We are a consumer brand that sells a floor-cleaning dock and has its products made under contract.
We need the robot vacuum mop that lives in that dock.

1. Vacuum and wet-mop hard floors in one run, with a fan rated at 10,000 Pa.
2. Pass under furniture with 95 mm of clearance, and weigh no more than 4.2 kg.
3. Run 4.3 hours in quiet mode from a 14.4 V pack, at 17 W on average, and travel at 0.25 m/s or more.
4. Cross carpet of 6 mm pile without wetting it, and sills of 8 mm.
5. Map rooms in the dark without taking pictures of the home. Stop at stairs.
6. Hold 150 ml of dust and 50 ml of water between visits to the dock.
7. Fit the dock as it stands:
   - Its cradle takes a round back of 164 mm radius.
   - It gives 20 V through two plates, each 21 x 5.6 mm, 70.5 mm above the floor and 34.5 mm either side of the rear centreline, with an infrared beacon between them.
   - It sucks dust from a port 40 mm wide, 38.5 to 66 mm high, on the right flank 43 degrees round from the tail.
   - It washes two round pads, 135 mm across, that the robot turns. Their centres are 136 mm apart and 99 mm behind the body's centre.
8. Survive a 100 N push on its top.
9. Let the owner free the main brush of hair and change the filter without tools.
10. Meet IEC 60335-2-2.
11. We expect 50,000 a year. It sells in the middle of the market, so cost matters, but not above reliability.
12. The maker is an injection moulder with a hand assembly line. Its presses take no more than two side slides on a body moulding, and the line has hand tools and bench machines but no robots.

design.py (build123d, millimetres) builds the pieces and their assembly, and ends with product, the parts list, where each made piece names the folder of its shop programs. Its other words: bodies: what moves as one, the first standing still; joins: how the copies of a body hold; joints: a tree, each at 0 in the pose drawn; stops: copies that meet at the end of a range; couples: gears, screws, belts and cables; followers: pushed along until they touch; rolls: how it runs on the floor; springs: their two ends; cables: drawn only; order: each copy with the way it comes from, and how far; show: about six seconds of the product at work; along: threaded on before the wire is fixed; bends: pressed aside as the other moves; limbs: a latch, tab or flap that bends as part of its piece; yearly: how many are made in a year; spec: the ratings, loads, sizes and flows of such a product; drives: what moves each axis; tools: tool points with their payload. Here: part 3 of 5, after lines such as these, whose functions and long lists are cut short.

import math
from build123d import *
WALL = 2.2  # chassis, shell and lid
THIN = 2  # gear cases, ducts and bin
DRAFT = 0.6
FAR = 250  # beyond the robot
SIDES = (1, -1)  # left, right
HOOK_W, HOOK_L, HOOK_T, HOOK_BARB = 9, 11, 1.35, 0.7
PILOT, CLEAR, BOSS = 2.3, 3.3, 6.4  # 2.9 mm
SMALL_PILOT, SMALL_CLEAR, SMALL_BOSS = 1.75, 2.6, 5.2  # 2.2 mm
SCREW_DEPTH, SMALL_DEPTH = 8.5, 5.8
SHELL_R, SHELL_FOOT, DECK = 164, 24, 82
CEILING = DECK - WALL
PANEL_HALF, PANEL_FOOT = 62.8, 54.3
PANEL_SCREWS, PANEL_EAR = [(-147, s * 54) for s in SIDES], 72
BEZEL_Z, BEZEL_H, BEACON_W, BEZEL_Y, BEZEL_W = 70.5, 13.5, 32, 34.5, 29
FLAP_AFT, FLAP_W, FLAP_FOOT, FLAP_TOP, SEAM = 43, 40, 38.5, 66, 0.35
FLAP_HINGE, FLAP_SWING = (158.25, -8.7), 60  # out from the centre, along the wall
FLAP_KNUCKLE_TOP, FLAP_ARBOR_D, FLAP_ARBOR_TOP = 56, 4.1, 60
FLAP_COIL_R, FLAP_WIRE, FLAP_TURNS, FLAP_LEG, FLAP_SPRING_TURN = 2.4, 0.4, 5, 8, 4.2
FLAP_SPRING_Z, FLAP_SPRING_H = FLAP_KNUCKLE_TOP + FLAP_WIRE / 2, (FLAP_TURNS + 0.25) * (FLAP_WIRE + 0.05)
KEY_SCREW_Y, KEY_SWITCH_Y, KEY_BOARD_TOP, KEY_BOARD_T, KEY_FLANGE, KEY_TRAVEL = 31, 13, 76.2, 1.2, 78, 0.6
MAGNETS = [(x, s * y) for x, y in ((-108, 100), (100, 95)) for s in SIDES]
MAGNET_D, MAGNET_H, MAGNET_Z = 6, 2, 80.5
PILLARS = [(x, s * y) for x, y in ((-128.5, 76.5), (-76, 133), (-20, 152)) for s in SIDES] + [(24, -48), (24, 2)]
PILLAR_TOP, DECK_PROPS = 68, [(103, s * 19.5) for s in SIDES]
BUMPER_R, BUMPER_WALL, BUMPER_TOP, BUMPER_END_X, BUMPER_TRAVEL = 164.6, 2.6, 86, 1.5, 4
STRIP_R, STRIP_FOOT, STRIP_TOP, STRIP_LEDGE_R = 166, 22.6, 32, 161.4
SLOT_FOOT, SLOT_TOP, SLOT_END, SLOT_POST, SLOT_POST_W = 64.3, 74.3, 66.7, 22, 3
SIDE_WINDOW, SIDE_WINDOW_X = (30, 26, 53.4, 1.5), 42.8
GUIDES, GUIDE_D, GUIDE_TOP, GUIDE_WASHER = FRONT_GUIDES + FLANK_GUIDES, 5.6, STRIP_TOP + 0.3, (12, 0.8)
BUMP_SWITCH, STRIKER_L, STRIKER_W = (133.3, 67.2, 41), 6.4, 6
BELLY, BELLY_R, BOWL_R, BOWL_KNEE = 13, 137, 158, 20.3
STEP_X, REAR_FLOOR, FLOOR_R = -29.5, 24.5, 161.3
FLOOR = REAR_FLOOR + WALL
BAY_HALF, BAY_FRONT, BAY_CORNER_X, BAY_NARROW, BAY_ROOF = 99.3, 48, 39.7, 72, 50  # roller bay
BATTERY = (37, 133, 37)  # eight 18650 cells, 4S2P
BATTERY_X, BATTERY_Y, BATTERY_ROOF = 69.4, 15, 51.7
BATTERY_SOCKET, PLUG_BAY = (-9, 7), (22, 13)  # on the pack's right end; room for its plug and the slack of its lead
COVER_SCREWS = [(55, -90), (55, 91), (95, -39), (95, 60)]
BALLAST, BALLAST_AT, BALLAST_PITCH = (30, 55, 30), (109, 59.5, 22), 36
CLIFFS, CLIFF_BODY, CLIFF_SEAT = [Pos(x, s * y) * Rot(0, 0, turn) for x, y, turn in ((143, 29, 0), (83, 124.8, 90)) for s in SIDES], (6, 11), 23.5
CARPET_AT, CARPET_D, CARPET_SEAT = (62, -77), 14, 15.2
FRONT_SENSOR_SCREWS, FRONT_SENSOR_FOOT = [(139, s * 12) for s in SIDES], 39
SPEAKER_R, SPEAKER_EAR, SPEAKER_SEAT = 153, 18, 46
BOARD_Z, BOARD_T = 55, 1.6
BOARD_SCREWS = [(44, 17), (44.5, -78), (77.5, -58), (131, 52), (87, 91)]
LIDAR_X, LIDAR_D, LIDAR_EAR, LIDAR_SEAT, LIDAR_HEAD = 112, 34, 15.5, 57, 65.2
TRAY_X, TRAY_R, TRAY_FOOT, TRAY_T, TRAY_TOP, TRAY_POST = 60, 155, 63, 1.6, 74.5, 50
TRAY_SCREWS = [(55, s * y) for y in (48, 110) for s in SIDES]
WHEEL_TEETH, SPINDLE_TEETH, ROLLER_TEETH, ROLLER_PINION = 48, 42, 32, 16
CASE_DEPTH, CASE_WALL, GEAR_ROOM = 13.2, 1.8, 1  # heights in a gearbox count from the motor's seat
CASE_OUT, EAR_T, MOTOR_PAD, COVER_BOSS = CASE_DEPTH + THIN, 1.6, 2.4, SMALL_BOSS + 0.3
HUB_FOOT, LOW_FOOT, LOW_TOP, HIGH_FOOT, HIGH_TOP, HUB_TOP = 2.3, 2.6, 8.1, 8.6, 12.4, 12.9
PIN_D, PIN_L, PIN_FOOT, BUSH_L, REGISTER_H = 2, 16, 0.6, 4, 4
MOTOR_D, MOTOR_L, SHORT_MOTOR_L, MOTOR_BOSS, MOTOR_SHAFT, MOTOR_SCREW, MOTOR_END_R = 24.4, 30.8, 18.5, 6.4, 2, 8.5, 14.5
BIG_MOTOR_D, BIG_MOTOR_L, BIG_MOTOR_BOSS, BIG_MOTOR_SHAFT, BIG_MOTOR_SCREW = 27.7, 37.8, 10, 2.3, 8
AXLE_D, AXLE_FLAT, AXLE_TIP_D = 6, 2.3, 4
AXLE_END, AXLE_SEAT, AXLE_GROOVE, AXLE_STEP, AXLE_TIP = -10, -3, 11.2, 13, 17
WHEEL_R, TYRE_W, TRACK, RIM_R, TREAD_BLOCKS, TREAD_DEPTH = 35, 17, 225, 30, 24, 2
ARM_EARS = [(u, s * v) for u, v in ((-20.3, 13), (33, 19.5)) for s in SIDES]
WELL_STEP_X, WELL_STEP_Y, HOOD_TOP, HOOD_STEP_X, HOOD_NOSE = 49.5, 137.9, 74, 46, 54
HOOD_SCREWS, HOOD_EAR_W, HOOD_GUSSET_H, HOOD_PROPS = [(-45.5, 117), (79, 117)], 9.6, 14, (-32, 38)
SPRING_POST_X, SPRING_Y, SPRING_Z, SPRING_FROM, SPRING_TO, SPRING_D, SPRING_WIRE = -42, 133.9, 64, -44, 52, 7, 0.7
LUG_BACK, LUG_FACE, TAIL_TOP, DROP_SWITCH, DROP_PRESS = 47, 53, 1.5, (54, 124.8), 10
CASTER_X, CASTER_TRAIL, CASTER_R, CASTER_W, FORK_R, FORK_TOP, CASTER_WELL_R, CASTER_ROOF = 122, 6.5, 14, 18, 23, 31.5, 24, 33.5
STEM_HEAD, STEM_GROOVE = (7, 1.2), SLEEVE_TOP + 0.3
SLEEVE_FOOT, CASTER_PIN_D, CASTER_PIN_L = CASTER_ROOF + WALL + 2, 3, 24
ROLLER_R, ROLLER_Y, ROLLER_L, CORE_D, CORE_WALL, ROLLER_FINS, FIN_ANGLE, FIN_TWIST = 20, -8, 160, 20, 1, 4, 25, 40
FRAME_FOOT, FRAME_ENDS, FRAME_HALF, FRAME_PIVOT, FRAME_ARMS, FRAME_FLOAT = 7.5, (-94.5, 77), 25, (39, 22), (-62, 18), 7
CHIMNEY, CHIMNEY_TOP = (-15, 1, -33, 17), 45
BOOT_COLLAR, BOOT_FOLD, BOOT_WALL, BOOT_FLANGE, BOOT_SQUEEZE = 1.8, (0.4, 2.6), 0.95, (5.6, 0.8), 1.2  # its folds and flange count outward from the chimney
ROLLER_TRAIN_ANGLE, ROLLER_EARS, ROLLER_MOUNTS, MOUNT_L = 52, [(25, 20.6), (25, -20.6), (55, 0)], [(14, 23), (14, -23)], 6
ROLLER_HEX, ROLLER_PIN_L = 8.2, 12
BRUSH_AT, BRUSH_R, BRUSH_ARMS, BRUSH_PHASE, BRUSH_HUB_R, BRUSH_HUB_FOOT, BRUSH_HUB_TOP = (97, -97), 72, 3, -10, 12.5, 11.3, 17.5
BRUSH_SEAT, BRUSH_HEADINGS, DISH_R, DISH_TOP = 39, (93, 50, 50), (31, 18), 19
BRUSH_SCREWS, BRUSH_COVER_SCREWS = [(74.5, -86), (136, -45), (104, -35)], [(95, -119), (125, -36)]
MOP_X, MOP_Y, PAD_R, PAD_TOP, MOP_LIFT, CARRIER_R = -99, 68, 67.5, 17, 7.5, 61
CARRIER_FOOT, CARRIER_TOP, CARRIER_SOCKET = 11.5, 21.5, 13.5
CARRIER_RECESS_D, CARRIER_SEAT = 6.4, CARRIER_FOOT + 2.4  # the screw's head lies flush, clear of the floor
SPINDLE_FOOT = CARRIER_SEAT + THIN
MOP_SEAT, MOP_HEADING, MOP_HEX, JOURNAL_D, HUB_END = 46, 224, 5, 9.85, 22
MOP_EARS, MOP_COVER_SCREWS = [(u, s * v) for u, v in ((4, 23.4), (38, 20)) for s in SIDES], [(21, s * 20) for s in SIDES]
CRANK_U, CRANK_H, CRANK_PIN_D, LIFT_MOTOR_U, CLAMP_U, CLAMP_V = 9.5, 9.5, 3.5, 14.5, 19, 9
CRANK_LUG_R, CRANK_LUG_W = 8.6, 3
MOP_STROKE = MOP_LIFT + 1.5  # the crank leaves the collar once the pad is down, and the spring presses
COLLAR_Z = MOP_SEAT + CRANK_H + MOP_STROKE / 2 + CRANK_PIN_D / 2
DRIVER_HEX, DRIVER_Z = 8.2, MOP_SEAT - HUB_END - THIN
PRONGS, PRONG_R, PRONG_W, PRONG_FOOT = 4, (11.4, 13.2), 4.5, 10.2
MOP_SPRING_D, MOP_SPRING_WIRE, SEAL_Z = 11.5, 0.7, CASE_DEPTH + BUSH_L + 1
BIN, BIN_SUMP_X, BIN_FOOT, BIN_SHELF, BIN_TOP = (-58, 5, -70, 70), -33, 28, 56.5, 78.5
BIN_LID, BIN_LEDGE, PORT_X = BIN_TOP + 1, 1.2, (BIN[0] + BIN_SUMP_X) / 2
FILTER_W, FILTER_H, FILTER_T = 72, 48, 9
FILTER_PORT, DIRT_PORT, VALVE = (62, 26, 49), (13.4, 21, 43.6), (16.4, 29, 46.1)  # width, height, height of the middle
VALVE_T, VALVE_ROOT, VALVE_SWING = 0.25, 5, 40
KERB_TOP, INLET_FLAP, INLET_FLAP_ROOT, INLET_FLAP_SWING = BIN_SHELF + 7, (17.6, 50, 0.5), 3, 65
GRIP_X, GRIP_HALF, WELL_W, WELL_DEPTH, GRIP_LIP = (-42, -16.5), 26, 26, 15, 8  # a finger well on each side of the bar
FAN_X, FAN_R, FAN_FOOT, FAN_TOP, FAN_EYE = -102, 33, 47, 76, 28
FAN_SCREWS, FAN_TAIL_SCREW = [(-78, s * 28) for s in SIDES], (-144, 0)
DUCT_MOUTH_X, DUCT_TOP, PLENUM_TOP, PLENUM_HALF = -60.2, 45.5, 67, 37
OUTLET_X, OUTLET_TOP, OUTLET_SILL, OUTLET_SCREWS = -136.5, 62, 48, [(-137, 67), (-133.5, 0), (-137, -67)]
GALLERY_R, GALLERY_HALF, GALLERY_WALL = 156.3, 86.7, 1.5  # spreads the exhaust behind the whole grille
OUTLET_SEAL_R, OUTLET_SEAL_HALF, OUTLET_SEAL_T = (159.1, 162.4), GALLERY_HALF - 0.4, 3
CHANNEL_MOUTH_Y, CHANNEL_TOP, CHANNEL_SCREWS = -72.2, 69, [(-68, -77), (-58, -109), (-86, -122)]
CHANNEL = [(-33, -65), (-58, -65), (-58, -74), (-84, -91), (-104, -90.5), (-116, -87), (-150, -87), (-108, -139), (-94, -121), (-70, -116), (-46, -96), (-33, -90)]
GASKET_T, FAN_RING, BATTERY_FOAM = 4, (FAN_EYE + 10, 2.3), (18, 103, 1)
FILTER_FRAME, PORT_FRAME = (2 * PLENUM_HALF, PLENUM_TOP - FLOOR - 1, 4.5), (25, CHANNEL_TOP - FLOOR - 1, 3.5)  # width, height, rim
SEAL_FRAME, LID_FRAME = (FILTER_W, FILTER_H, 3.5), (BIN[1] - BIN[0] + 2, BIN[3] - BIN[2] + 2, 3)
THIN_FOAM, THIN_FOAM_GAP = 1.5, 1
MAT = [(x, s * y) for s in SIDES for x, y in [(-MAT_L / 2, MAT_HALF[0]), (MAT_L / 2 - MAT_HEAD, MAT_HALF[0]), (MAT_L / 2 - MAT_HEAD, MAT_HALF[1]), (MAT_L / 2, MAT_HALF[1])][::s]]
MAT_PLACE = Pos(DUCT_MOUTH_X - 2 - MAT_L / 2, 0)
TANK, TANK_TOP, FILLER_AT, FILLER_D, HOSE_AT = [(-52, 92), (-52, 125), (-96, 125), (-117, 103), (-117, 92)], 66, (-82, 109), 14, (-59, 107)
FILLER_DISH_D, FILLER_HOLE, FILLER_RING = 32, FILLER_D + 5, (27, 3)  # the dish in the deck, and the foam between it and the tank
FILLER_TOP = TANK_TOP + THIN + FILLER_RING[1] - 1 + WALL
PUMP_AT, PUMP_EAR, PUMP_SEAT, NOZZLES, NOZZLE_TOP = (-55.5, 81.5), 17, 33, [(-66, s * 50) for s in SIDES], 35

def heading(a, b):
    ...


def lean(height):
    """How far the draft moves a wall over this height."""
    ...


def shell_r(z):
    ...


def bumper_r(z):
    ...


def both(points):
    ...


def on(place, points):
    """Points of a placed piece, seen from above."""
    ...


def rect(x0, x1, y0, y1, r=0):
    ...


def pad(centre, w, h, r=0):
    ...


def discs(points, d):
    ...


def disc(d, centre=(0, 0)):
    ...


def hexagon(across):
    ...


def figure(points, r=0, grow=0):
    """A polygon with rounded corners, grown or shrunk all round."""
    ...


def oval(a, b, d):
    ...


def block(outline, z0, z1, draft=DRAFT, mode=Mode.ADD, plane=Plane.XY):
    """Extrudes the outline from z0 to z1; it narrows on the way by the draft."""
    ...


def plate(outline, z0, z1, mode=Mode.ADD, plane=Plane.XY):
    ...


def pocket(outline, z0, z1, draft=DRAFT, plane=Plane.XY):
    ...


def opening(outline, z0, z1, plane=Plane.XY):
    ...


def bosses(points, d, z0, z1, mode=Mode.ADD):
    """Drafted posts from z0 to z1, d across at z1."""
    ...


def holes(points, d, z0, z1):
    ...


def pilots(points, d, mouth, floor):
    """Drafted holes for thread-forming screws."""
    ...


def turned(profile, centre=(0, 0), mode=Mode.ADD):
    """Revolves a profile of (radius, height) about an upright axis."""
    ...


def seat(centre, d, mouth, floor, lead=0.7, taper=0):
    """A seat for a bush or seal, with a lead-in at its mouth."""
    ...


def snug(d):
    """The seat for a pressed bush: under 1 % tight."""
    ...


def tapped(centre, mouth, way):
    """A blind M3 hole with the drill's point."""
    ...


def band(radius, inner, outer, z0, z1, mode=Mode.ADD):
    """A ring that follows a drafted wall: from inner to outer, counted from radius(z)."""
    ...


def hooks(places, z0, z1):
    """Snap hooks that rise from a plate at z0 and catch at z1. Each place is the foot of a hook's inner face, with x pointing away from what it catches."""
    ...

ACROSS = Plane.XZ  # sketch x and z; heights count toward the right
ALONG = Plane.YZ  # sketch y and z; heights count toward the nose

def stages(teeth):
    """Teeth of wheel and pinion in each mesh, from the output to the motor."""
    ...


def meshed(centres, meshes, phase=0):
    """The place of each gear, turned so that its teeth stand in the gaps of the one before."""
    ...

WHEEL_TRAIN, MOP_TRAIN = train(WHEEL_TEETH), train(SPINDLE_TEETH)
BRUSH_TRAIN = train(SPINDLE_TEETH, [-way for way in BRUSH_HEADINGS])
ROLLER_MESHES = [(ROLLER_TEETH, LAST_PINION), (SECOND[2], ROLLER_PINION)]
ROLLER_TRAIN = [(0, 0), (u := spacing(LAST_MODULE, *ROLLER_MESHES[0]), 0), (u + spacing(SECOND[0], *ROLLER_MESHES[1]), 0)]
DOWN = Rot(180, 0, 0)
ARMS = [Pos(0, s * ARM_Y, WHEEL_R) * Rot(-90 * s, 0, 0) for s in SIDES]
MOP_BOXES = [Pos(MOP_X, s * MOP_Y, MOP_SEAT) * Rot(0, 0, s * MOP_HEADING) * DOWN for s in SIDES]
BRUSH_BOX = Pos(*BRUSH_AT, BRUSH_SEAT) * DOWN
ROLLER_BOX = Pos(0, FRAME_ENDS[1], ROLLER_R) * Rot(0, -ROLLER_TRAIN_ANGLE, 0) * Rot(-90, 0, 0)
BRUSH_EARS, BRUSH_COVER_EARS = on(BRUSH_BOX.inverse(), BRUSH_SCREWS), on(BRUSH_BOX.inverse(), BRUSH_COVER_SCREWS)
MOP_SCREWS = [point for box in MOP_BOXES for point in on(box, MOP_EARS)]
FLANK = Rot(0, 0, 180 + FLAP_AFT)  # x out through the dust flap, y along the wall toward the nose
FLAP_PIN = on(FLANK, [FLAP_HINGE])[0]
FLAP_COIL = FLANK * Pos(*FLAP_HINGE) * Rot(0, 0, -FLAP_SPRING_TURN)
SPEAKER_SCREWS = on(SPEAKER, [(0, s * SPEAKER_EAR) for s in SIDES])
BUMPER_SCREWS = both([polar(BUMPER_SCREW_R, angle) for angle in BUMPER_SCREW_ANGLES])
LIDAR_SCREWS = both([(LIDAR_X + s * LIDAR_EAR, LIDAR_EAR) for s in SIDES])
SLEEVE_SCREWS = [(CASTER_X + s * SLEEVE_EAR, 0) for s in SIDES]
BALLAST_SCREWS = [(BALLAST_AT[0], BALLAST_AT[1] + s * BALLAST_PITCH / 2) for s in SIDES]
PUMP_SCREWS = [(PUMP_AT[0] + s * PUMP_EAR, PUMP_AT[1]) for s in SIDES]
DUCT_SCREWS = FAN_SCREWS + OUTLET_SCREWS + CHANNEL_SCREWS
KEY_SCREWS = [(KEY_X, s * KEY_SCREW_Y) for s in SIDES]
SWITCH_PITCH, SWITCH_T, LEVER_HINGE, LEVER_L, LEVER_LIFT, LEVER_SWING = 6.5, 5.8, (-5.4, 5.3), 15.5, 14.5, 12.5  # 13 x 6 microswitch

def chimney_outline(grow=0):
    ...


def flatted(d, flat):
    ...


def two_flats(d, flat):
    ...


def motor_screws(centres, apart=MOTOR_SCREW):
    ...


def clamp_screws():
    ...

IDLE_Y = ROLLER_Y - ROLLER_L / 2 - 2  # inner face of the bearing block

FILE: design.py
def make_roller_bearing_block():
    """Slides into the frame's end; z runs outward from its inner face, y downward."""
    deep = ROLLER_R - FRAME_FOOT
    with BuildPart() as bearing:
        plate(rect(-9, 9, -9, deep, 1), 0, 1.8)
        block(rect(-6, 6, -5.9, deep, 1), 1.8, BUSH_L + 1.4)
        plate(disc(13.6) - disc(9.6), 0, -3)
        seat((0, 0), snug(8), 0, BUSH_L)
        pocket(rect(-4.2, 4.2, 5.8, deep - 1.8, 1), BUSH_L + 1.4, 1.8)
    return bearing.part


def boot_body(grow):
    """The bellows' bore, or with its wall added, its outside."""
    (waist, crest), roof = BOOT_FOLD, BAY_ROOF + WALL
    step, ledge, lip = (roof - CHIMNEY_TOP) / 3, roof + BOOT_FLANGE[1], BIN_SHELF + BOOT_SQUEEZE
    levels = [(CHIMNEY_TOP - BOOT_COLLAR, -0.15), (CHIMNEY_TOP, -0.15), (CHIMNEY_TOP + step, crest), (roof - step, waist), (roof, crest), (ledge, crest), ((ledge + lip) / 2, waist), (lip, crest)]
    return loft([Pos(0, 0, z) * chimney_outline(out + grow) for z, out in levels], ruled=True, mode=Mode.PRIVATE)


def make_inlet_boot():
    """A bellows of 30 Shore A, bonded round the roller frame's outlet. Its flange lies on the bay's roof: the folds below follow the frame, the fold above presses on the bin."""
    reach, thick = BOOT_FLANGE
    with BuildPart() as boot:
        add(boot_body(BOOT_WALL))
        plate(chimney_outline(reach), BAY_ROOF + WALL, BAY_ROOF + WALL + thick)
        add(boot_body(0), mode=Mode.SUBTRACT)
    return boot.part


# ---------------------------------------------------------------- side brush and mops

ARM_TOP = [(BRUSH_HUB_R - 3, BRUSH_HUB_TOP), (20, 16.2), (29, 11.4), (38, 6.2), (47, 2.8), (55, 1.5), (BRUSH_R, 1.3)]
ARM_UNDER = [(BRUSH_HUB_R - 3, 14.3), (20, 13.2), (29, 8.4), (38, 3.7), (47, 1), (55, 0.15), (BRUSH_R, 0.05)]


def make_brush_hub():
    socket, top = BRUSH_SEAT - CASE_OUT + AXLE_END, BRUSH_SEAT - CASE_OUT + AXLE_SEAT - 0.4
    with BuildPart() as hub:
        turned([(0, socket - THIN), (8, socket - THIN), (8.5, socket), (5.2, socket), (5.1, top), (0, top)])
        for k in range(BRUSH_ARMS):  # keys for the rubber
            block(Rot(0, 0, 360 * (k + 0.5) / BRUSH_ARMS) * rect(4.5, 8, -0.9, 0.9), socket, socket + 2.4)
        opening(two_flats(AXLE_D + 0.02, AXLE_FLAT + 0.03), socket, top)
        holes([(0, 0)], 3.4, socket - THIN, socket)
    return hub.part


def make_brush_arms():
    """Three rubber arms that droop to the floor and trail."""
    with BuildSketch(Plane.XZ) as profile:
        with BuildLine():
            Spline(*ARM_TOP)
            Line(ARM_TOP[-1], ARM_UNDER[-1])
            Spline(*ARM_UNDER)
            Line(ARM_UNDER[0], ARM_TOP[0])
        make_face()
    with BuildSketch() as plan:
        with BuildLine():
            front, back = ThreePointArc((10, 5.6), (40, 6.4), (BRUSH_R - 1, -6)), ThreePointArc((10, -0.2), (40, 2.4), (BRUSH_R - 2.2, -8.2))
            Line(front @ 0, back @ 0)
            Line(front @ 1, back @ 1)
        make_face()
    arm = revolve(profile.sketch, Axis.Z, 40, mode=Mode.PRIVATE).rotate(Axis.Z, -10) & plate(plan.sketch, 0, BRUSH_HUB_TOP + 1, Mode.PRIVATE)
    with BuildPart() as arms:
        turned([(0, BRUSH_HUB_FOOT + 0.5), (BRUSH_HUB_R - 2, BRUSH_HUB_FOOT + 0.5), (BRUSH_HUB_R, 14), (BRUSH_HUB_R - 0.3, BRUSH_HUB_TOP + 0.4), (0, BRUSH_HUB_TOP + 0.4)])
        with PolarLocations(0, BRUSH_ARMS):
            add(arm)
        add(make_brush_hub(), mode=Mode.SUBTRACT)
        holes([(0, 0)], 8, 0, DISH_TOP)
    return arms.part


def prongs(play=0):
    outline = rect(PRONG_R[0] - play, PRONG_R[1] + 2 * play, -PRONG_W / 2 - play, PRONG_W / 2 + play, 0.5)
    return sum((Rot(0, 0, 360 * k / PRONGS + 22.5) * outline for k in range(PRONGS)), Sketch())


def make_mop_driver():
    """Turns the carrier by four prongs, far enough from the axis to slide under the spring's force, and seats that spring."""
    with BuildPart() as driver:
        plate(disc(2 * PRONG_R[1] + 0.6), DRIVER_Z, DRIVER_Z + THIN)
        block(prongs(), DRIVER_Z, PRONG_FOOT)
        plate(disc(MOP_SPRING_D + 3) - disc(MOP_SPRING_D + 0.6), DRIVER_Z, DRIVER_Z - 1.2)
        opening(hexagon(DRIVER_HEX - 0.05), DRIVER_Z, DRIVER_Z + THIN)
    return driver.part


def make_mop_carrier():
    """A dished disc; water drips through its slots, the driver's prongs pass beside its central cup."""
    top, rim_top = CARRIER_TOP, PAD_TOP + THIN
    with BuildPart() as carrier:
        turned([(0, CARRIER_FOOT), (10.5, CARRIER_FOOT), (11, top - THIN), (42.6, top - THIN), (47.6, PAD_TOP), (CARRIER_R, PAD_TOP), (CARRIER_R, rim_top - 0.6), (CARRIER_R - 0.8, rim_top), (48, rim_top), (43, top),
                (9.4, top), (8.8, CARRIER_SOCKET), (4.8, CARRIER_SOCKET), (4.6, top), (0, top)])
        for k in range(8):
            add(Rot(0, 0, 45 * k) * plate(figure([(10.4, PAD_TOP), (48.5, PAD_TOP), (42.8, top - 1), (10.4, top - 1)]), -0.6, 0.6, Mode.PRIVATE, ACROSS))
            opening(Rot(0, 0, 45 * k + 22.5) * rect(34.5, 40.5, -9, 9, 2.5), top - THIN, top)
        opening(prongs(0.15), top - THIN, top)
        opening(hexagon(MOP_HEX + 0.08), SPINDLE_FOOT, top)
        pocket(disc(CARRIER_RECESS_D), CARRIER_FOOT, CARRIER_SEAT)
        holes([(0, 0)], 3.4, CARRIER_SEAT, SPINDLE_FOOT)
    return carrier.part


def make_mop_spindle():
    """Hexagon bar, M3 in both ends."""
    with BuildPart() as spindle:
        plate(hexagon(MOP_HEX), SPINDLE_FOOT, COLLAR_Z)
        tapped((0, 0), SPINDLE_FOOT, 1)
        tapped((0, 0), COLLAR_Z, -1)
    return spindle.part


def make_lift_collar():
    """The crank's pin lifts the spindle by this disc."""
    with BuildPart() as collar:
        plate(disc(2 * CRANK_U - 1.4), 0, THIN)
        holes([(0, 0)], 3.2, 0, THIN)
    return collar.part


def make_lift_crank():
    """z runs from the lift motor's face toward the spindle; the pin is at +y, the lug for the two stops at +x."""
    face = LIFT_MOTOR_U - CRANK_U
    with BuildPart() as crank:
        block(disc(MOP_STROKE + CRANK_PIN_D + 0.3), face, 1.2)
        plate(rect(0, CRANK_LUG_R, -CRANK_LUG_W / 2, CRANK_LUG_W / 2), face, face - 3)
        block(disc(CRANK_PIN_D, (0, MOP_STROKE / 2)), face, face + 5)
        opening(flatted(2.95, 0.98), 1.2, face)
    return crank.part


def make_lift_motor_clamp():
    with BuildPart() as clamp:
        plate(oval((0, -CLAMP_V), (0, CLAMP_V), 7), 0, THIN)
        holes([(0, s * CLAMP_V) for s in SIDES], SMALL_CLEAR, 0, THIN)
    return clamp.part


def make_mop_spring():
    return ring(MOP_SPRING_D - 2 * MOP_SPRING_WIRE, MOP_SPRING_D, DRIVER_Z - CARRIER_SOCKET)


# ---------------------------------------------------------------- bin, ducts and tank

BIN_SNAPS = [Pos((BIN[0] + BIN[1]) / 2, 0) * Rot(0, 0, s * 90) * Pos(BIN[3] + BIN_LEDGE, 0) for s in SIDES], BIN_LID, BIN_LID - HOOK_L
PORT_WALL = Pos(PORT_X, BIN[2], BIN_TOP) * Rot(90 + DRAFT, 0, 0) * Pos(0, -BIN_TOP)  # on the bin's right wall: y counts from the floor, z outward


def filter_x(z):
    """The filter's clean face leans with the bin's wall."""
    return BIN[0] + THIN + THIN_FOAM_GAP + lean(BIN_TOP - z)


def bin_body(inset):
    x0, x1, y0, y1 = BIN
    plan = rect(x0 + inset, x1 - inset, y0 + inset, y1 - inset, 3.2 - inset)
    whole = block(plan, BIN_TOP, BIN_FOOT + inset, mode=Mode.PRIVATE)
    return whole - block(rect(BIN_SUMP_X - inset - lean(BIN_SHELF - BIN_FOOT), FAR, -FAR, FAR), BIN_FOOT, BIN_SHELF + inset, mode=Mode.PRIVATE)

def make_dust_bin():
    """A shelf over the roller, with the inlet, and a sump behind it, with the filter and the emptying port."""
    x0, x1, y0, y1 = BIN
    behind, (valve_w, valve_h, valve_z) = filter_x(BIN_FOOT + THIN) + FILTER_T, VALVE
    with BuildPart() as tub:
        add(bin_body(0))
        block(pad(((x0 + x1) / 2, 0), HOOK_W + 4, y1 - y0 + 2 * BIN_LEDGE), BIN_TOP, BIN_LID - HOOK_L + 0.02)  # the lid's hooks catch here
        add(bin_body(THIN), mode=Mode.SUBTRACT)
        block(chimney_outline() + rect(CHIMNEY[1] - 1, x1 - 1.5, CHIMNEY[2] + 1, CHIMNEY[3] - 1), BIN_SHELF + THIN, KERB_TOP)  # a kerb, with a ledge for the inlet flap
        pocket(chimney_outline(-1.6), BIN_SHELF, KERB_TOP)
        for s in SIDES:  # guides press the filter's seal on the wall
            block(rect(x0 + 1.5, behind + 2.2, s * (FILTER_W / 2 + 0.2), s * (FILTER_W / 2 + 2)) + rect(behind, behind + 2.2, s * (FILTER_W / 2 - 3), s * (FILTER_W / 2 + 2)),
                  BIN_FOOT + THIN, BIN_FOOT + 30)
        plate(rect(-26, 2, -59, -57) + rect(-26, 2, 57, 59), BIN_SHELF, BAY_ROOF + WALL + 3)  # feet
        opening(pad((0, FILTER_PORT[2]), *FILTER_PORT[:2], 3), x0 - 1, x0 + 2.7, ALONG)
        opening(pad((PORT_X, DIRT_PORT[2]), *DIRT_PORT[:2], 3), -y0 + 1, -y0 - 2.7, ACROSS)
        add(PORT_WALL * block(pad((0, valve_z), valve_w + 0.6, valve_h + 0.6, 2.3), 0.1, -VALVE_T, 3, Mode.PRIVATE), mode=Mode.SUBTRACT)  # the valve lies flush
    return tub.part


def make_bin_valve():
    """A reed of film, bonded along its top edge. The robot's fan draws it shut, the dock's draws it open."""
    with BuildPart() as valve:
        plate(pad((0, 0), *VALVE[:2], 2), 0, VALVE_T)
    return valve.part


def make_inlet_flap():
    """Rubber sheet, bonded along its front edge. The fan's draught lifts it; it keeps the dirt in while the bin is carried or emptied."""
    with BuildPart() as flap:
        plate(pad((0, 0), *INLET_FLAP[:2], 2), 0, INLET_FLAP[2])
    return flap.part


def grip_outline(near, far, grow=0):
    """Across the lid, counted from the middle of the inlet."""
    return rect(GRIP_X[0] + THIN - grow, GRIP_X[1] - THIN + grow, ROLLER_Y + near - grow, ROLLER_Y + far + grow, 2 + grow)


def make_bin_grip():
    """Welded into the lid; thumb and fingers hook under its ends."""
    with BuildPart() as grip:
        plate(grip_outline(-GRIP_HALF - GRIP_LIP, GRIP_HALF + GRIP_LIP, -0.2), BIN_LID, BIN_LID + THIN)
    return grip.part


def make_bin_lid():
    x0, x1, y0, y1 = BIN
    behind, reach = filter_x(BIN_TOP) + FILTER_T, GRIP_HALF + WELL_W
    wells = lambda grow=0: grip_outline(-reach, -GRIP_HALF, grow) + grip_outline(GRIP_HALF, reach, grow)
    with BuildPart() as lid:
        plate(rect(x0 - 1, x1 + 1, y0 - 2.8, y1 + 2.8, 4), BIN_LID, BIN_LID + THIN)
        plate(rect(behind + 1, x1 - 2.3, y0 + 2.3, y1 - 2.3, 2.7) - rect(behind + 2.3, x1 - 3.6, y0 + 3.6, y1 - 3.6, 1.4), BIN_LID, BIN_LID - 3.2)  # locates it
        wedge = figure([(behind + 0.02, BIN_LID), (behind + 0.02, BIN_LID - 1.8), (behind + 1.3, BIN_LID - 3.1), (behind + 1.3, BIN_LID)])
        plate(wedge, -FILTER_W / 2, FILTER_W / 2, plane=ACROSS)  # presses the filter's top
        block(wells(THIN), BIN_LID, BIN_LID - WELL_DEPTH - THIN)
        plate(grip_outline(-GRIP_HALF, GRIP_HALF, THIN - 0.2), BIN_LID, BIN_LID - THIN)
        pocket(wells(), BIN_LID, BIN_LID - WELL_DEPTH)
        opening(grip_outline(-reach, reach), BIN_LID, BIN_LID + THIN)
        hooks(*BIN_SNAPS)
    return lid.part


def fan_duct_body(inset, mode):
    front = DUCT_MOUTH_X + (5 if inset else 0)
    block(rect(FAN_X - 19 + inset, front, -22 + inset, 22 - inset), FLOOR, DUCT_TOP - inset, mode=mode)
    block(rect(DUCT_MOUTH_X - 8 + inset, front, -PLENUM_HALF + inset, PLENUM_HALF - inset), FLOOR, PLENUM_TOP - inset, mode=mode)


def make_fan_duct():
    """Leads from the filter to the fan's eye; a foam mat on the chassis floor closes it below."""
    with BuildPart() as duct:
        fan_duct_body(0, Mode.ADD)
        bosses(FAN_SCREWS, BOSS, FLOOR, FAN_FOOT)
        for x, y in FAN_SCREWS:
            block(rect(x - 0.9, x + 0.9, math.copysign(21, y), y), FLOOR, DUCT_TOP - 1)
        fan_duct_body(THIN, Mode.SUBTRACT)
        opening(MAT_PLACE * figure(MAT, 0, 0.1), FLOOR, FLOOR + THIN_FOAM_GAP)
        holes([(FAN_X, 0)], FAN_EYE, DUCT_TOP - THIN, DUCT_TOP)
        pilots(FAN_SCREWS, PILOT, FLOOR, FLOOR + SCREW_DEPTH)
        pilots(FAN_SCREWS, PILOT, FAN_FOOT, FAN_FOOT - SCREW_DEPTH)
    return duct.part


def outlet_outline(grow=0):
    half = [(OUTLET_X, 13), (-145, 13), (-165, 33)]
    return figure(half + [(x, -y) for x, y in half[::-1]], 0, grow)


def gallery(inset=0):
    """A passage along the inside of the shell, as wide as the grille."""
    return rect(-FAR, -FAR / 2, inset - GALLERY_HALF, GALLERY_HALF - inset) - disc(2 * (GALLERY_R + inset))


def make_outlet_duct():
    """Leads from the fan to every hole of the grille. Foam in the rebate of its roof seals it on the shell."""
    ledge = OUTLET_TOP - OUTLET_SEAL_T
    with BuildPart() as duct:
        block(outlet_outline(), FLOOR, OUTLET_TOP)
        block(gallery(), FLOOR, OUTLET_TOP)
        for x, y in OUTLET_SCREWS:
            block(oval((x, y), (x - 4 * bool(y) - 1.5, y), BOSS), FLOOR, FLOOR + SCREW_DEPTH + 2)
        pocket(outlet_outline(-THIN), FLOOR, ledge - THIN)
        pocket(outlet_outline(-THIN - lean(ledge - THIN - FLOOR)) & disc(2 * (OUTLET_SEAL_R[0] - THIN)), ledge - THIN, OUTLET_TOP - THIN)
        pocket(gallery(GALLERY_WALL), FLOOR, ledge - THIN)
        band(shell_r, -WALL - 0.3, FAR, FLOOR, OUTLET_TOP, Mode.SUBTRACT)
        opening(disc(2 * SHELL_R) - disc(2 * OUTLET_SEAL_R[0]), ledge, OUTLET_TOP)
        bosses([FAN_TAIL_SCREW], BOSS, OUTLET_TOP - 1, OUTLET_TOP - 8)
        pocket(rect(OUTLET_X - 2.9, OUTLET_X + 3, -11.3, 11.3), OUTLET_TOP, OUTLET_SILL)  # takes the fan's mouth
        pilots(OUTLET_SCREWS, PILOT, FLOOR, FLOOR + SCREW_DEPTH)
        pilots([FAN_TAIL_SCREW], PILOT, OUTLET_TOP, OUTLET_TOP - 8)
    return duct.part


def make_outlet_seal():
    inner, outer = OUTLET_SEAL_R
    with BuildPart() as seal:
        plate((disc(2 * outer) - disc(2 * inner)) & rect(-FAR, 0, -OUTLET_SEAL_HALF, OUTLET_SEAL_HALF), 0, OUTLET_SEAL_T)
    return seal.part


def flap_stop():
    """Where a post meets the back of the flap's short wing, swung open."""
    return on(FLANK * Pos(*FLAP_HINGE) * Rot(0, 0, -FLAP_SWING), [(FLOOR_R - 0.25 - FLAP_HINGE[0] - 1.95, -7.5)])[0]


def make_emptying_channel():
    """Leads from the bin's port to the dust flap, and carries the flap's pin."""
    ceiling, leg = CHANNEL_TOP - THIN, FLAP_COIL_R + FLAP_WIRE / 2 - 0.08
    with BuildPart() as channel:
        block(figure(CHANNEL, 3) & rect(-FAR, 0, -FAR, CHANNEL_MOUTH_Y), FLOOR, CHANNEL_TOP)
        bosses(CHANNEL_SCREWS, BOSS, FLOOR, FLOOR + 11)
        pocket(figure(CHANNEL, 1.5, -THIN), FLOOR, ceiling)
        bosses([flap_stop()], 2.6, ceiling, FLAP_ARBOR_TOP + 1.5)
        fin = figure([(-FLAP_LEG - 1.5, leg), (0.7 - FLAP_LEG, leg), (6.2 - FLAP_LEG, leg + 6.6), (4.9 - FLAP_LEG, leg + 7.7), (-FLAP_LEG - 1.5, leg + 1.8)])
        block(FLAP_COIL * fin, ceiling, FLAP_SPRING_Z + 1)  # its slope winds the spring up as the flap goes in
        bosses([FLAP_PIN], 4.6, ceiling, FLAP_ARBOR_TOP + 0.5)
        block(FLANK * rect(FLOOR_R - 8, FLOOR_R + 2, 12, 14), ceiling, FLAP_TOP - 8)  # the flap shuts on this
        band(shell_r, -WALL - 0.3, 30, FLOOR, CHANNEL_TOP, Mode.SUBTRACT)
        pilots(CHANNEL_SCREWS, PILOT, FLOOR, FLOOR + SCREW_DEPTH)
        seat(FLAP_PIN, PIN_D + 0.05, FLAP_ARBOR_TOP + 0.5, CHANNEL_TOP, 1)
    return channel.part


def frame_gasket(w, h, rim_w, thickness=GASKET_T):
    with BuildPart() as gasket:
        plate(pad((0, 0), w, h, 2) - pad((0, 0), w - 2 * rim_w, h - 2 * rim_w, 1), 0, thickness)
    return gasket.part


def make_filter_gasket():
    return frame_gasket(*FILTER_FRAME)


def make_port_gasket():
    return frame_gasket(*PORT_FRAME)


def make_filter_seal():
    return frame_gasket(*SEAL_FRAME, THIN_FOAM)


def make_bin_gasket():
    return frame_gasket(*LID_FRAME, THIN_FOAM)


def make_duct_mat():
    with BuildPart() as mat:
        plate(figure(MAT, 0.5), 0, THIN_FOAM)
    return mat.part


def make_fan_gasket():
    with BuildPart() as gasket:
        plate(disc(FAN_RING[0]) - disc(FAN_EYE), 0, FAN_RING[1])
    return gasket.part


def make_filler_gasket():
    with BuildPart() as gasket:
        plate(disc(FILLER_RING[0]) - disc(FILLER_HOLE), 0, FILLER_RING[1])
    return gasket.part


def make_water_tank():
    with BuildPart() as tank:
        block(figure(TANK, 4), TANK_TOP, FLOOR)
        pocket(figure(TANK, 2, -THIN), TANK_TOP, FLOOR + THIN)
    return tank.part


def make_tank_lid():
    with BuildPart() as lid:
        plate(figure(TANK, 4), TANK_TOP, TANK_TOP + THIN)
        plate(figure(TANK, 1.9, -THIN - 0.1) - figure(TANK, 0.7, -THIN - 1.3), TANK_TOP, TANK_TOP - 1.5)  # locates it for welding
        bosses([FILLER_AT], FILLER_D + 3.6, TANK_TOP + THIN, FILLER_TOP)
        bosses([(-60, 118), (-60, 97)], 3, TANK_TOP + THIN, CEILING - 0.2)  # the deck holds the tank down by these
        pocket(disc(FILLER_D + 0.2, FILLER_AT), TANK_TOP, FILLER_TOP)
        holes([HOSE_AT], 2.8, TANK_TOP, TANK_TOP + THIN)  # grips the 3 mm hose
    return lid.part


def make_tank_plug():
    top = FILLER_TOP
    with BuildPart() as plug:
        turned([(FILLER_D / 2 - 1.6, top - 6), (FILLER_D / 2 - 0.2, top - 6), (FILLER_D / 2 + 0.25, top - 4.5), (FILLER_D / 2 + 0.25, top), (FILLER_D / 2 + 2, top), (FILLER_D / 2 + 2, top + 1.6), (0, top + 1.6), (0, top), (FILLER_D / 2 - 1.6, top)])
        block(oval((-6.5, 0), (6.5, 0), 3), top + 1.6, DECK - 0.4)  # a fin to pull it by
        holes([(0, 3.5)], 0.5, top, top + 1.6)  # lets air in; too fine for water to run out
    return plug.part


# ---------------------------------------------------------------- bought parts

def pan_head(d, length, head_d, head_h, point):
    """Pan head with a cross recess; the head bears on z = 0."""
    tip = [(0, -length), (d * 0.1, -length), (d / 2, -length + d * 0.8)] if point else [(0, -length), (d * 0.38, -length), (d / 2, -length + d * 0.12)]
    with BuildPart() as piece:
        turned(tip + [(d / 2, 0), (head_d / 2, 0), (head_d / 2, head_h * 0.55), (head_d * 0.33, head_h), (0, head_h)])
        opening(pad((0, 0), d, d / 4) + pad((0, 0), d / 4, d), head_h, head_h * 0.45)
    return piece.part


def make_screw():
    return pan_head(2.9, 9.5, 5.5, 2.4, True)  # ISO 7049


def make_small_screw():
    return pan_head(2.2, 6.5, 4.2, 1.8, True)  # ISO 7049


def make_motor_screw():
    return pan_head(2.5, 5, 5, 2.1, False)  # ISO 7045 M2.5


def make_hub_screw():
    return pan_head(3, 6, 5.6, 2.4, False)  # ISO 7045 M3


def ring(bore, outside, length):
    with BuildPart() as piece:
        plate(disc(outside) - disc(bore), 0, length)
    return piece.part


def make_magnet():
    with BuildPart() as magnet:
        plate(disc(MAGNET_D), 0, MAGNET_H)
    return magnet.part


def make_roller_pin():
    return pin(AXLE_TIP_D - 0.04, ROLLER_PIN_L)


def make_guide_washer():
    return ring(3.2, *GUIDE_WASHER)


def bush(bore, outside):
    with BuildPart() as piece:
        plate(disc(outside) - disc(bore), 0, BUSH_L)
        chamfer(piece.edges().filter_by(GeomType.CIRCLE), 0.2)
    return piece.part


def make_axle_bush():
    return bush(AXLE_D, 10)


def make_tip_bush():
    return bush(AXLE_TIP_D, 8)


def make_hub_bush():
    return bush(10, 14)


def make_small_bush():
    return bush(3, 6)


def pin(d, length):
    with BuildPart() as piece:
        plate(disc(d), 0, length)
        chamfer(piece.edges().filter_by(GeomType.CIRCLE), 0.2)
    return piece.part


def make_gear_pin():
    return pin(PIN_D, PIN_L)  # ISO 2338


def make_caster_pin():
    return pin(CASTER_PIN_D, CASTER_PIN_L)


def make_flap_pin():
    return pin(PIN_D, 45)


def make_lip_seal():
    with BuildPart() as seal:
        turned([(7, 0), (7, 3), (6.2, 3), (6.2, 0.9), (5.7, 0.9), (5.2, 2.6), (4.8, 2.4), (5.2, 0)])
    return seal.part


def make_clip():
    with BuildPart() as clip:  # DIN 6799, 4
        plate(disc(9) - disc(4) - figure([(-1.65, 0), (-2.1, 5), (2.1, 5), (1.65, 0)]), 0, 0.7)
    return clip.part


def can_motor(d, length, boss, shaft, apart, encoder=False, socket=False):
    """A brushed can motor: its face on z = 0, the can below, two M2.5 holes on the y axis."""
    with BuildPart() as motor:
        plate(disc(d), 0, 3 - length)
        fillet(motor.faces().sort_by(Axis.Z)[-1].edges(), 0.8)
        plate(disc(d - 0.8), 3 - length, -length)
        plate(disc(boss), 0, 1.7)
        if encoder:  # board with two Hall sensors and the magnet disc
            plate(disc(8), -length, -length - 0.6)
            plate(disc(d - 1), -length - 0.6, -length - 1.6)
            plate(disc(13), -length - 1.6, -length - 4.5)
        elif socket:  # end board with the suppression capacitors
            plate(disc(d - 1), -length, -length - 1.2)
            plate(pad((0, 0), 10, 4.5), -length - 1.2, -length - 6)
        else:
            plate(disc(boss), -length, -length - 1.2)
            plate(pad((0, d / 3), 2, 0.5) + pad((0, -d / 3), 2, 0.5), -length, -length - 2)
        holes([(0, 0)], shaft + 0.04, 2, -length + 2)
        holes([(0, s * apart) for s in SIDES], 2.5, 0, -3.2)
    return motor.part


def motor_shaft(d, inside, outside):
    with BuildPart() as shaft:
        plate(disc(d), -inside, outside)
    return shaft.part


def make_wheel_motor():
    return can_motor(MOTOR_D, MOTOR_L, MOTOR_BOSS, MOTOR_SHAFT, MOTOR_SCREW, encoder=True)


def make_mop_motor():
    return can_motor(MOTOR_D, MOTOR_L, MOTOR_BOSS, MOTOR_SHAFT, MOTOR_SCREW)


def make_motor_shaft():
    return motor_shaft(MOTOR_SHAFT, MOTOR_L - 2.1, LOW_TOP + 0.3)


def make_brush_motor():
    return can_motor(MOTOR_D, SHORT_MOTOR_L, MOTOR_BOSS, MOTOR_SHAFT, MOTOR_SCREW)


def make_brush_motor_shaft():
    return motor_shaft(MOTOR_SHAFT, SHORT_MOTOR_L - 2.1, LOW_TOP + 0.3)


def make_roller_motor():
    return can_motor(BIG_MOTOR_D, BIG_MOTOR_L, BIG_MOTOR_BOSS, BIG_MOTOR_SHAFT, BIG_MOTOR_SCREW, socket=True)


def make_roller_motor_shaft():
    return motor_shaft(BIG_MOTOR_SHAFT, BIG_MOTOR_L - 2.1, HIGH_TOP)


def make_lift_motor():
    """N20 gear motor, 12 x 10: its face on z = 0, the body below."""
    with BuildPart() as motor:
        plate(pad((0, 0), 12, 10), 0, -9)
        plate(disc(12) & pad((0, 0), 12, 10), -9, -24)
        plate(disc(4), 0, 0.8)
        plate(pad((0, 0), 12, 10, 1), -24, -25)  # encoder
        plate(disc(8), -25, -27)
        holes([(0, 0)], 3.04, 1, -5)
    return motor.part


def make_lift_motor_shaft():
    with BuildPart() as shaft:
        plate(disc(3), -4.9, 1)
        plate(flatted(3, 1), 1, LIFT_MOTOR_U - CRANK_U - 0.2)
    return shaft.part


def make_fan_housing():
    mouth, top = OUTLET_X - 2.5, OUTLET_TOP
    with BuildPart() as fan:
        plate(disc(2 * FAN_R, (FAN_X, 0)) + rect(mouth, FAN_X, -11, 11), FAN_FOOT + 1.2, top + THIN)
        plate(disc(FAN_EYE + 12, (FAN_X, 0)), FAN_FOOT, FAN_FOOT + 1.2)
        plate(disc(42, (FAN_X, 0)), top, FAN_TOP - 4)
        plate(pad((FAN_X, 0), 26, 26, 3), FAN_TOP - 4, FAN_TOP - 2.4)  # the motor's driver board
        plate(pad((FAN_X + 9, 0), 5, 12), FAN_TOP - 2.4, FAN_TOP)
        for x, y in FAN_SCREWS:
            plate(oval((x, y), (x - 5, y * 0.8), 7.4), FAN_FOOT, FAN_FOOT + THIN)
        plate(oval(FAN_TAIL_SCREW, (mouth + 2, 0), 7.4), top, top + THIN)
        opening(disc(2 * FAN_R - 4, (FAN_X, 0)) + rect(mouth, FAN_X, -9.5, 9.5), FAN_FOOT + 2.7, top - 1)
        holes([(FAN_X, 0)], FAN_EYE, FAN_FOOT, FAN_FOOT + 3)
        holes([(FAN_X, 0)], 3.04, top - 1, FAN_TOP - 6)
        holes(FAN_SCREWS + [FAN_TAIL_SCREW], CLEAR, FAN_FOOT, FAN_FOOT + THIN)
        holes([FAN_TAIL_SCREW], CLEAR, top, top + THIN)
    return fan.part


def make_fan_impeller():
    top = OUTLET_TOP - 1.6
    with BuildPart() as impeller:
        plate(disc(50), top - 1.2, top)
        plate(Sketch([Rot(0, 0, 40 * k) * Pos(11, 0) * Rot(0, 0, 45) * rect(0, 15.5, -0.5, 0.5).face() for k in range(9)]), top - 1.2, FAN_FOOT + 3.4)
        plate(disc(3), top, FAN_TOP - 6.1)
    return impeller.part


def make_lidar_base():
    with BuildPart() as base:
        plate(disc(LIDAR_D), LIDAR_SEAT - 6, LIDAR_HEAD - 0.4)
        plate(sum((oval((0, 0), (x - LIDAR_X, y), 6) for x, y in LIDAR_SCREWS), Sketch()), LIDAR_SEAT, LIDAR_SEAT + THIN)
        holes([(x - LIDAR_X, y) for x, y in LIDAR_SCREWS], SMALL_CLEAR, LIDAR_SEAT, LIDAR_SEAT + THIN)
        holes([(0, 0)], 10.05, LIDAR_HEAD, LIDAR_SEAT - 2)
    return base.part


def make_lidar_head():
    with BuildPart() as head:
        plate(disc(LIDAR_D - 2), LIDAR_HEAD, CEILING - 3)
        fillet(head.faces().sort_by(Axis.Z)[-1].edges(), 1.5)
        plate(disc(10), LIDAR_HEAD, LIDAR_SEAT - 1.9)
        opening(discs([(s * 5, (SLOT_FOOT + SLOT_TOP) / 2 + 0.5) for s in SIDES], 6), 12, LIDAR_D, ALONG)  # laser and lens
    return head.part


def make_battery():
    with BuildPart() as battery:
        plate(pad((0, BATTERY[2] / 2), BATTERY[0], BATTERY[2], 9), -BATTERY[1] / 2, BATTERY[1] / 2, plane=ACROSS)
        opening(pad(BATTERY_SOCKET, 12, 3), BATTERY[1] / 2, BATTERY[1] / 2 - 2, ACROSS)  # socket, reached from below
    return battery.part


def make_battery_foam():
    with BuildPart() as foam:
        plate(pad((0, 0), *BATTERY_FOAM[:2], 1), 0, BATTERY_FOAM[2])
    return foam.part


def make_cliff_sensor():
    w, length = CLIFF_BODY
    with BuildPart() as sensor:
        plate(pad((0, 0), w - 0.15, length - 0.15, 0.8), -4, 0)
        for s in SIDES:  # clips
            plate(figure([(s * (length / 2 - 0.5), -2.1), (s * (length / 2 + 0.5), -2.1), (s * (length / 2 - 0.1), -3.9), (s * (length / 2 - 0.5), -3.9)]), -1.5, 1.5, plane=ALONG)
        plate(pad((0, 0), w + 2, length + 2, 1), 0, 4)
        holes([(0, s * 2.6) for s in SIDES], 3.2, -4, -3)
    return sensor.part


def make_carpet_sensor():
    with BuildPart() as sensor:
        plate(disc(CARPET_D + 0.1), 0, 10)
        plate(disc(CARPET_D - 3), 0, -2)
    return sensor.part


def make_front_sensor():
    with BuildPart() as sensor:
        plate(rect(143, 153, -30, 30, 2), FRONT_SENSOR_FOOT, FRONT_SENSOR_FOOT + 13)
        for x, y in FRONT_SENSOR_SCREWS:
            plate(oval((x, y), (x + 6, y), 6), FRONT_SENSOR_FOOT, FRONT_SENSOR_FOOT + THIN)
        holes(FRONT_SENSOR_SCREWS, SMALL_CLEAR, FRONT_SENSOR_FOOT, FRONT_SENSOR_FOOT + THIN)
        opening(discs([(y, FRONT_SENSOR_FOOT + 6.5) for y in (-22, 0, 22)], 7), 151.5, 154, ALONG)
    return sensor.part


def make_wall_sensor():
    with BuildPart() as sensor:
        band(bumper_r, -BUMPER_WALL - 5.5, -BUMPER_WALL, STRIP_TOP, BUMPER_TOP)
        plate(pad((SIDE_WINDOW_X, SIDE_WINDOW[2]), 16, 20, 1), 0, FAR, Mode.INTERSECT, ACROSS)
        opening(pad((-150.6, 58), 2.4, 5), SIDE_WINDOW_X + 8, SIDE_WINDOW_X + 6.5, ALONG)  # socket
    return sensor.part


def make_dock_receiver():
    with BuildPart() as receiver:
        band(shell_r, -WALL - 5.3, -WALL - 1.3, PANEL_FOOT, CEILING)
        plate(pad((0, BEZEL_Z + 1.5), 26, 10, 1), 0, -FAR, Mode.INTERSECT, ALONG)
    return receiver.part


def make_speaker():
    """Boxed speaker: its ears on z = 0, its cone toward +x."""
    with BuildPart() as speaker:
        plate(rect(-3, 6.5, -14, 14, 1), -1, 20)
        plate(oval((0, -SPEAKER_EAR), (0, SPEAKER_EAR), 5.8), 0, THIN)
        holes([(0, s * SPEAKER_EAR) for s in SIDES], SMALL_CLEAR, 0, THIN)
        opening(oval((-5, 10), (5, 10), 14), 5.5, 7, ALONG)
    return speaker.part


def make_water_pump():
    with BuildPart() as pump:
        plate(pad((0, 0), 26, 15, 4), -3, 12)
        plate(disc(12) & pad((0, 0), 12, 10), 12, 34)
        plate(oval((-PUMP_EAR, 0), (PUMP_EAR, 0), 6), 0, THIN)
        plate(discs([(-10, 3), (-10, -3), (10, 0)], 2.6), 12, 17)  # hose barbs
        holes([(s * PUMP_EAR, 0) for s in SIDES], SMALL_CLEAR, 0, THIN)
    return pump.part


def make_switch():
    """Subminiature microswitch, lying on z = 0, its lever toward +y."""
    with BuildPart() as case:
        plate(rect(-6.4, 6.4, -1.5, 5), 0, SWITCH_T)
        plate(sum((pad((x, -3.2), 0.5, 3.6) for x in (-5.08, 0, 5.08)), Sketch()), SWITCH_T / 2 - 0.6, SWITCH_T / 2 + 0.6)
        holes([(s * SWITCH_PITCH / 2, 0) for s in SIDES], 2, 0, SWITCH_T)
        holes([LEVER_HINGE], 1.3, SWITCH_T / 2 - 1.7, SWITCH_T / 2 + 1.7)
    return case.part


def make_switch_lever():
    """About its hinge, lying along x."""
    with BuildPart() as lever:
        plate(disc(1.2) + rect(0, LEVER_L, -0.15, 0.15), SWITCH_T / 2 - 1.6, SWITCH_T / 2 + 1.6)
    return lever.part


def make_filter():
    """Pleated paper in a frame: its clean face on x = 0. A mesh on the other face keeps coarse dirt out of the pleats."""
    with BuildPart() as frame:
        plate(rect(0, FILTER_T, -FILTER_W / 2, FILTER_W / 2), 0, FILTER_H)
        opening(Sketch([figure([(-1, y - 1.7), (6, y), (-1, y + 1.7)]).face() for y in range(-28, 29, 4)]), 3.5, FILTER_H - 3.5)
        opening(pad((0, FILTER_H / 2), FILTER_W - 9, FILTER_H - 9, 1), FILTER_T, FILTER_T - 0.5, ALONG)
    return frame.part


def make_mop_pad():
    """Pile on a backing, with its hook tape; it stands on z = 0."""
    thick, count, tufts = PAD_TOP - MOP_LIFT, 96, []
    edge = [(PAD_R - 8.5, 1), (PAD_R - 5.2, 3.4), (PAD_R - 3.8, 6.6), (PAD_R - 5.8, thick)]
    for row, (a, b, tilt) in enumerate(zip(edge, edge[1:], (114, 92, 52))):
        for k in range(count):
            stray = math.sin(7.3 * k + 2 * row)
            root = Rot(0, 0, 360 * (k + row / 2) / count) * Pos((a[0] + b[0]) / 2, 0, (a[1] + b[1]) / 2) * Rot(0, tilt + 5 * stray, 0)
            tufts.append(root * Pos(0, 0, -1.6) * Solid.make_cone(1.45, 1, 5 + 0.5 * stray))
    with BuildPart() as mop:
        turned([(14.5, thick), (14.5, 2), (16.5, 0), (PAD_R - 12, 0), *edge])
        add(tufts)
    return mop.part


# ---------------------------------------------------------------- where the pieces stand

HANDS = ("left", "right")

# Each gearbox: its frame, the centres of its train, its meshes, and the angle of its output
BOXES = {
    **{f"{hand} wheel": (arm, WHEEL_TRAIN, stages(WHEEL_TEETH), 0) for hand, arm in zip(HANDS, ARMS)},
    **{f"{hand} mop": (box, MOP_TRAIN, stages(SPINDLE_TEETH), 0) for hand, box in zip(HANDS, MOP_BOXES)},
    "side brush": (BRUSH_BOX, BRUSH_TRAIN, stages(SPINDLE_TEETH), 180 - BRUSH_PHASE),
    "roller": (ROLLER_BOX, ROLLER_TRAIN, ROLLER_MESHES, 0),
}
GEARS = {name: [box * place for place in meshed(centres, meshes, phase)] for name, (box, centres, meshes, phase) in BOXES.items()}
MOTORS = {name: box * Pos(*centres[-1]) * Rot(0, 0, heading(*centres[-2:])) for name, (box, centres, _, _) in BOXES.items()}
WHEELS, MOPS = [f"{hand} wheel" for hand in HANDS], [f"{hand} mop" for hand in HANDS]
THREE_STAGE = WHEELS + MOPS + ["side brush"]

IN_CASE, IN_COVER = Pos(0, 0, THIN - BUSH_L), Pos(0, 0, CASE_DEPTH)
BRUSH_AXLE = GEARS["side brush"][0] * Pos(0, 0, CASE_OUT) * Rot(0, 180, 0)
BRUSH = Pos(*BRUSH_AT) * Rot(0, 0, BRUSH_PHASE)
DISCS = [Pos(MOP_X, s * MOP_Y) * Rot(0, 0, s * MOP_HEADING) for s in SIDES]
LIFTS = [box * Plane((LIFT_MOTOR_U, 0, -CRANK_H), (0, 1, 0), (-1, 0, 0)).location for box in MOP_BOXES]
CLAMP_TOP = -CRANK_H - 5 - THIN
ROLLER = ROLLER_BOX * Pos(0, 0, ROLLER_Y - FRAME_ENDS[1])
IDLE_END = Plane((0, IDLE_Y, ROLLER_R), (-1, 0, 0), (0, -1, 0)).location
CASTER = Pos(CASTER_X, 0)
CASTER_AXLE = Pos(CASTER_X - CASTER_TRAIL, 0, CASTER_R) * Rot(90, 0, 0)
CLIPS = [*[axle * Pos(0, 0, AXLE_GROOVE + 0.05) for axle in [*ARMS, BRUSH_AXLE]], CASTER * Pos(0, 0, STEM_GROOVE + 0.05)]
WHEEL_SPRINGS = [Pos(SPRING_FROM, s * SPRING_Y, SPRING_Z) * ALONG.location for s in SIDES]
CONTACT_R = shell_r(BEZEL_Z) + 0.25
CONTACTS = [Rot(0, 0, -s * math.degrees(math.asin(BEZEL_Y / CONTACT_R))) * Pos(-CONTACT_R, 0, BEZEL_Z) * ALONG.location for s in SIDES]
FLAP_SPRING = FLAP_COIL * Pos(0, 0, FLAP_SPRING_Z)
FILTER_GASKET = Pos(DUCT_MOUTH_X, 0, FLOOR) * Rot(0, -DRAFT, 0) * ALONG.location * Pos(0, (PLENUM_TOP - FLOOR + 1) / 2)
PORT_GASKET = Pos(PORT_X, CHANNEL_MOUTH_Y, FLOOR) * Rot(DRAFT - 90, 0, 0) * Pos(0, -(CHANNEL_TOP - FLOOR + 1) / 2)
FILTER_PLACE = Pos(filter_x(BIN_FOOT + THIN), 0, BIN_FOOT + THIN) * Rot(0, -DRAFT, 0)
VALVE_PLACE = PORT_WALL * Pos(0, VALVE[2], -VALVE_T)
INLET_FLAP_PLACE = Pos(CHIMNEY[0] + INLET_FLAP[0] / 2, ROLLER_Y, KERB_TOP)
BATTERY_PLACE = Pos(BATTERY_X, BATTERY_Y, BELLY + 1)

# One switch of each pair lies on its other side.
OVER = Pos(0, 0, SWITCH_T) * Rot(0, 180, 0)
SWITCHES = {
    "left drop switch": Pos(*DROP_SWITCH, HOOD_NOSE) * Rot(0, 0, -90) * OVER,
    "right drop switch": Pos(DROP_SWITCH[0], -DROP_SWITCH[1], HOOD_NOSE) * Rot(0, 0, -90),
    "left bumper switch": Pos(*BUMP_SWITCH) * Rot(0, 0, -90),
    "right bumper switch": Pos(BUMP_SWITCH[0], -BUMP_SWITCH[1], BUMP_SWITCH[2]) * Rot(0, 0, -90) * OVER,
}
LEVERS = {name: place * Pos(*LEVER_HINGE) * Rot(0, 0, LEVER_LIFT) for name, place in SWITCHES.items()}


def from_above(points, z, frame=Location()):
    return [frame * Pos(*p, z) for p in points]


def from_below(points, z, frame=Location()):
    return [frame * Pos(*p, z) * DOWN for p in points]

SCREWS = {
    "shell": from_below(PILLARS, PILLAR_TOP - 2),
    "hoods": from_above(both(HOOD_SCREWS), WHEEL_R + THIN),
    "mop drives": from_above(MOP_SCREWS, MOP_SEAT - CASE_DEPTH + EAR_T),
    "side brush": from_above(BRUSH_SCREWS, BRUSH_SEAT - CASE_DEPTH + EAR_T),
    "board": from_above(BOARD_SCREWS, BOARD_Z + BOARD_T),
    "ducts": from_below(DUCT_SCREWS, REAR_FLOOR),
    "fan": from_above(FAN_SCREWS, FAN_FOOT + THIN) + from_above([FAN_TAIL_SCREW], OUTLET_TOP + THIN),
    "guides": from_above(GUIDES, GUIDE_TOP + GUIDE_WASHER[1]),
}
SMALL_SCREWS = {
    "panel": from_below(PANEL_SCREWS, PANEL_EAR),
    "lidar bay": from_below(TRAY_SCREWS, TRAY_TOP - THIN),
    "key": from_below(KEY_SCREWS, KEY_BOARD_TOP - KEY_BOARD_T),
    "bumper": from_below(BUMPER_SCREWS, STRIP_TOP - THIN),
    "bottom cover": from_below(COVER_SCREWS, BELLY - WALL + 1),
    "lidar": from_above(LIDAR_SCREWS, LIDAR_SEAT + THIN),
    "speaker": from_above(SPEAKER_SCREWS, SPEAKER_SEAT + THIN),
    "pump": from_above(PUMP_SCREWS, PUMP_SEAT + THIN),
    "front sensor": from_above(FRONT_SENSOR_SCREWS, FRONT_SENSOR_FOOT + THIN),
    "caster": from_above(SLEEVE_SCREWS, SLEEVE_FOOT + THIN),
    **{name: from_above(ARM_EARS, CASE_OUT, arm) for name, arm in zip(WHEELS, ARMS)},
    **{name: from_below(clamp_screws(), CLAMP_TOP, box) for name, box in zip(MOPS, MOP_BOXES)},
    "roller": from_above(ROLLER_EARS, CASE_OUT, ROLLER_BOX),
    "roller frame": from_above(ROLLER_MOUNTS, THIN, ROLLER_BOX),
    **{f"{name} cover": from_above(MOP_COVER_SCREWS, CASE_OUT, box) for name, box in zip(MOPS, MOP_BOXES)},
    "side brush cover": from_above(BRUSH_COVER_EARS, CASE_OUT, BRUSH_BOX),
}
HUB_SCREWS = {
    **{name: from_below([(0, 0)], AXLE_END - THIN, arm) for name, arm in zip(WHEELS, ARMS)},
    "side brush": from_below([(0, 0)], AXLE_END - THIN, BRUSH_AXLE),
    **{f"{name} collar": from_above([(0, 0)], COLLAR_Z + THIN, place) for name, place in zip(MOPS, DISCS)},
    **{f"{name} carrier": from_below([(0, 0)], CARRIER_SEAT, place) for name, place in zip(MOPS, DISCS)},
    "ballast": from_below(BALLAST_SCREWS, BALLAST_AT[2] - 2),
}
MOTOR_SCREWS = {name: from_above(motor_screws(centres, BIG_MOTOR_SCREW if name == "roller" else MOTOR_SCREW), MOTOR_PAD, box) for name, (box, centres, _, _) in BOXES.items()}
GEAR_PINS = {name: from_above(centres[1:-1], PIN_FOOT, box) for name, (box, centres, _, _) in BOXES.items()}
AXLE_BUSHES = {**{name: [arm * IN_CASE] for name, arm in zip(WHEELS, ARMS)}, "side brush": [BRUSH_BOX * IN_COVER]}
TIP_BUSHES = {**{name: [arm * IN_COVER] for name, arm in zip(WHEELS, ARMS)}, "side brush": [BRUSH_BOX * IN_CASE], "roller": [IDLE_END]}
HUB_BUSHES = {**{name: [box * IN_CASE, box * IN_COVER] for name, box in zip(MOPS, MOP_BOXES)}, "roller": [ROLLER_BOX * IN_CASE]}
MAGNET_PLACES = {"shell": from_above(MAGNETS, MAGNET_Z - 0.2 - MAGNET_H), "lid": from_above(MAGNETS, MAGNET_Z)}


def each(groups):
    return [place for places in groups.values() for place in places]


if __name__ == "__main__":
    screw, small_screw, hub_screw, motor_screw = make_screw(), make_small_screw(), make_hub_screw(), make_motor_screw()
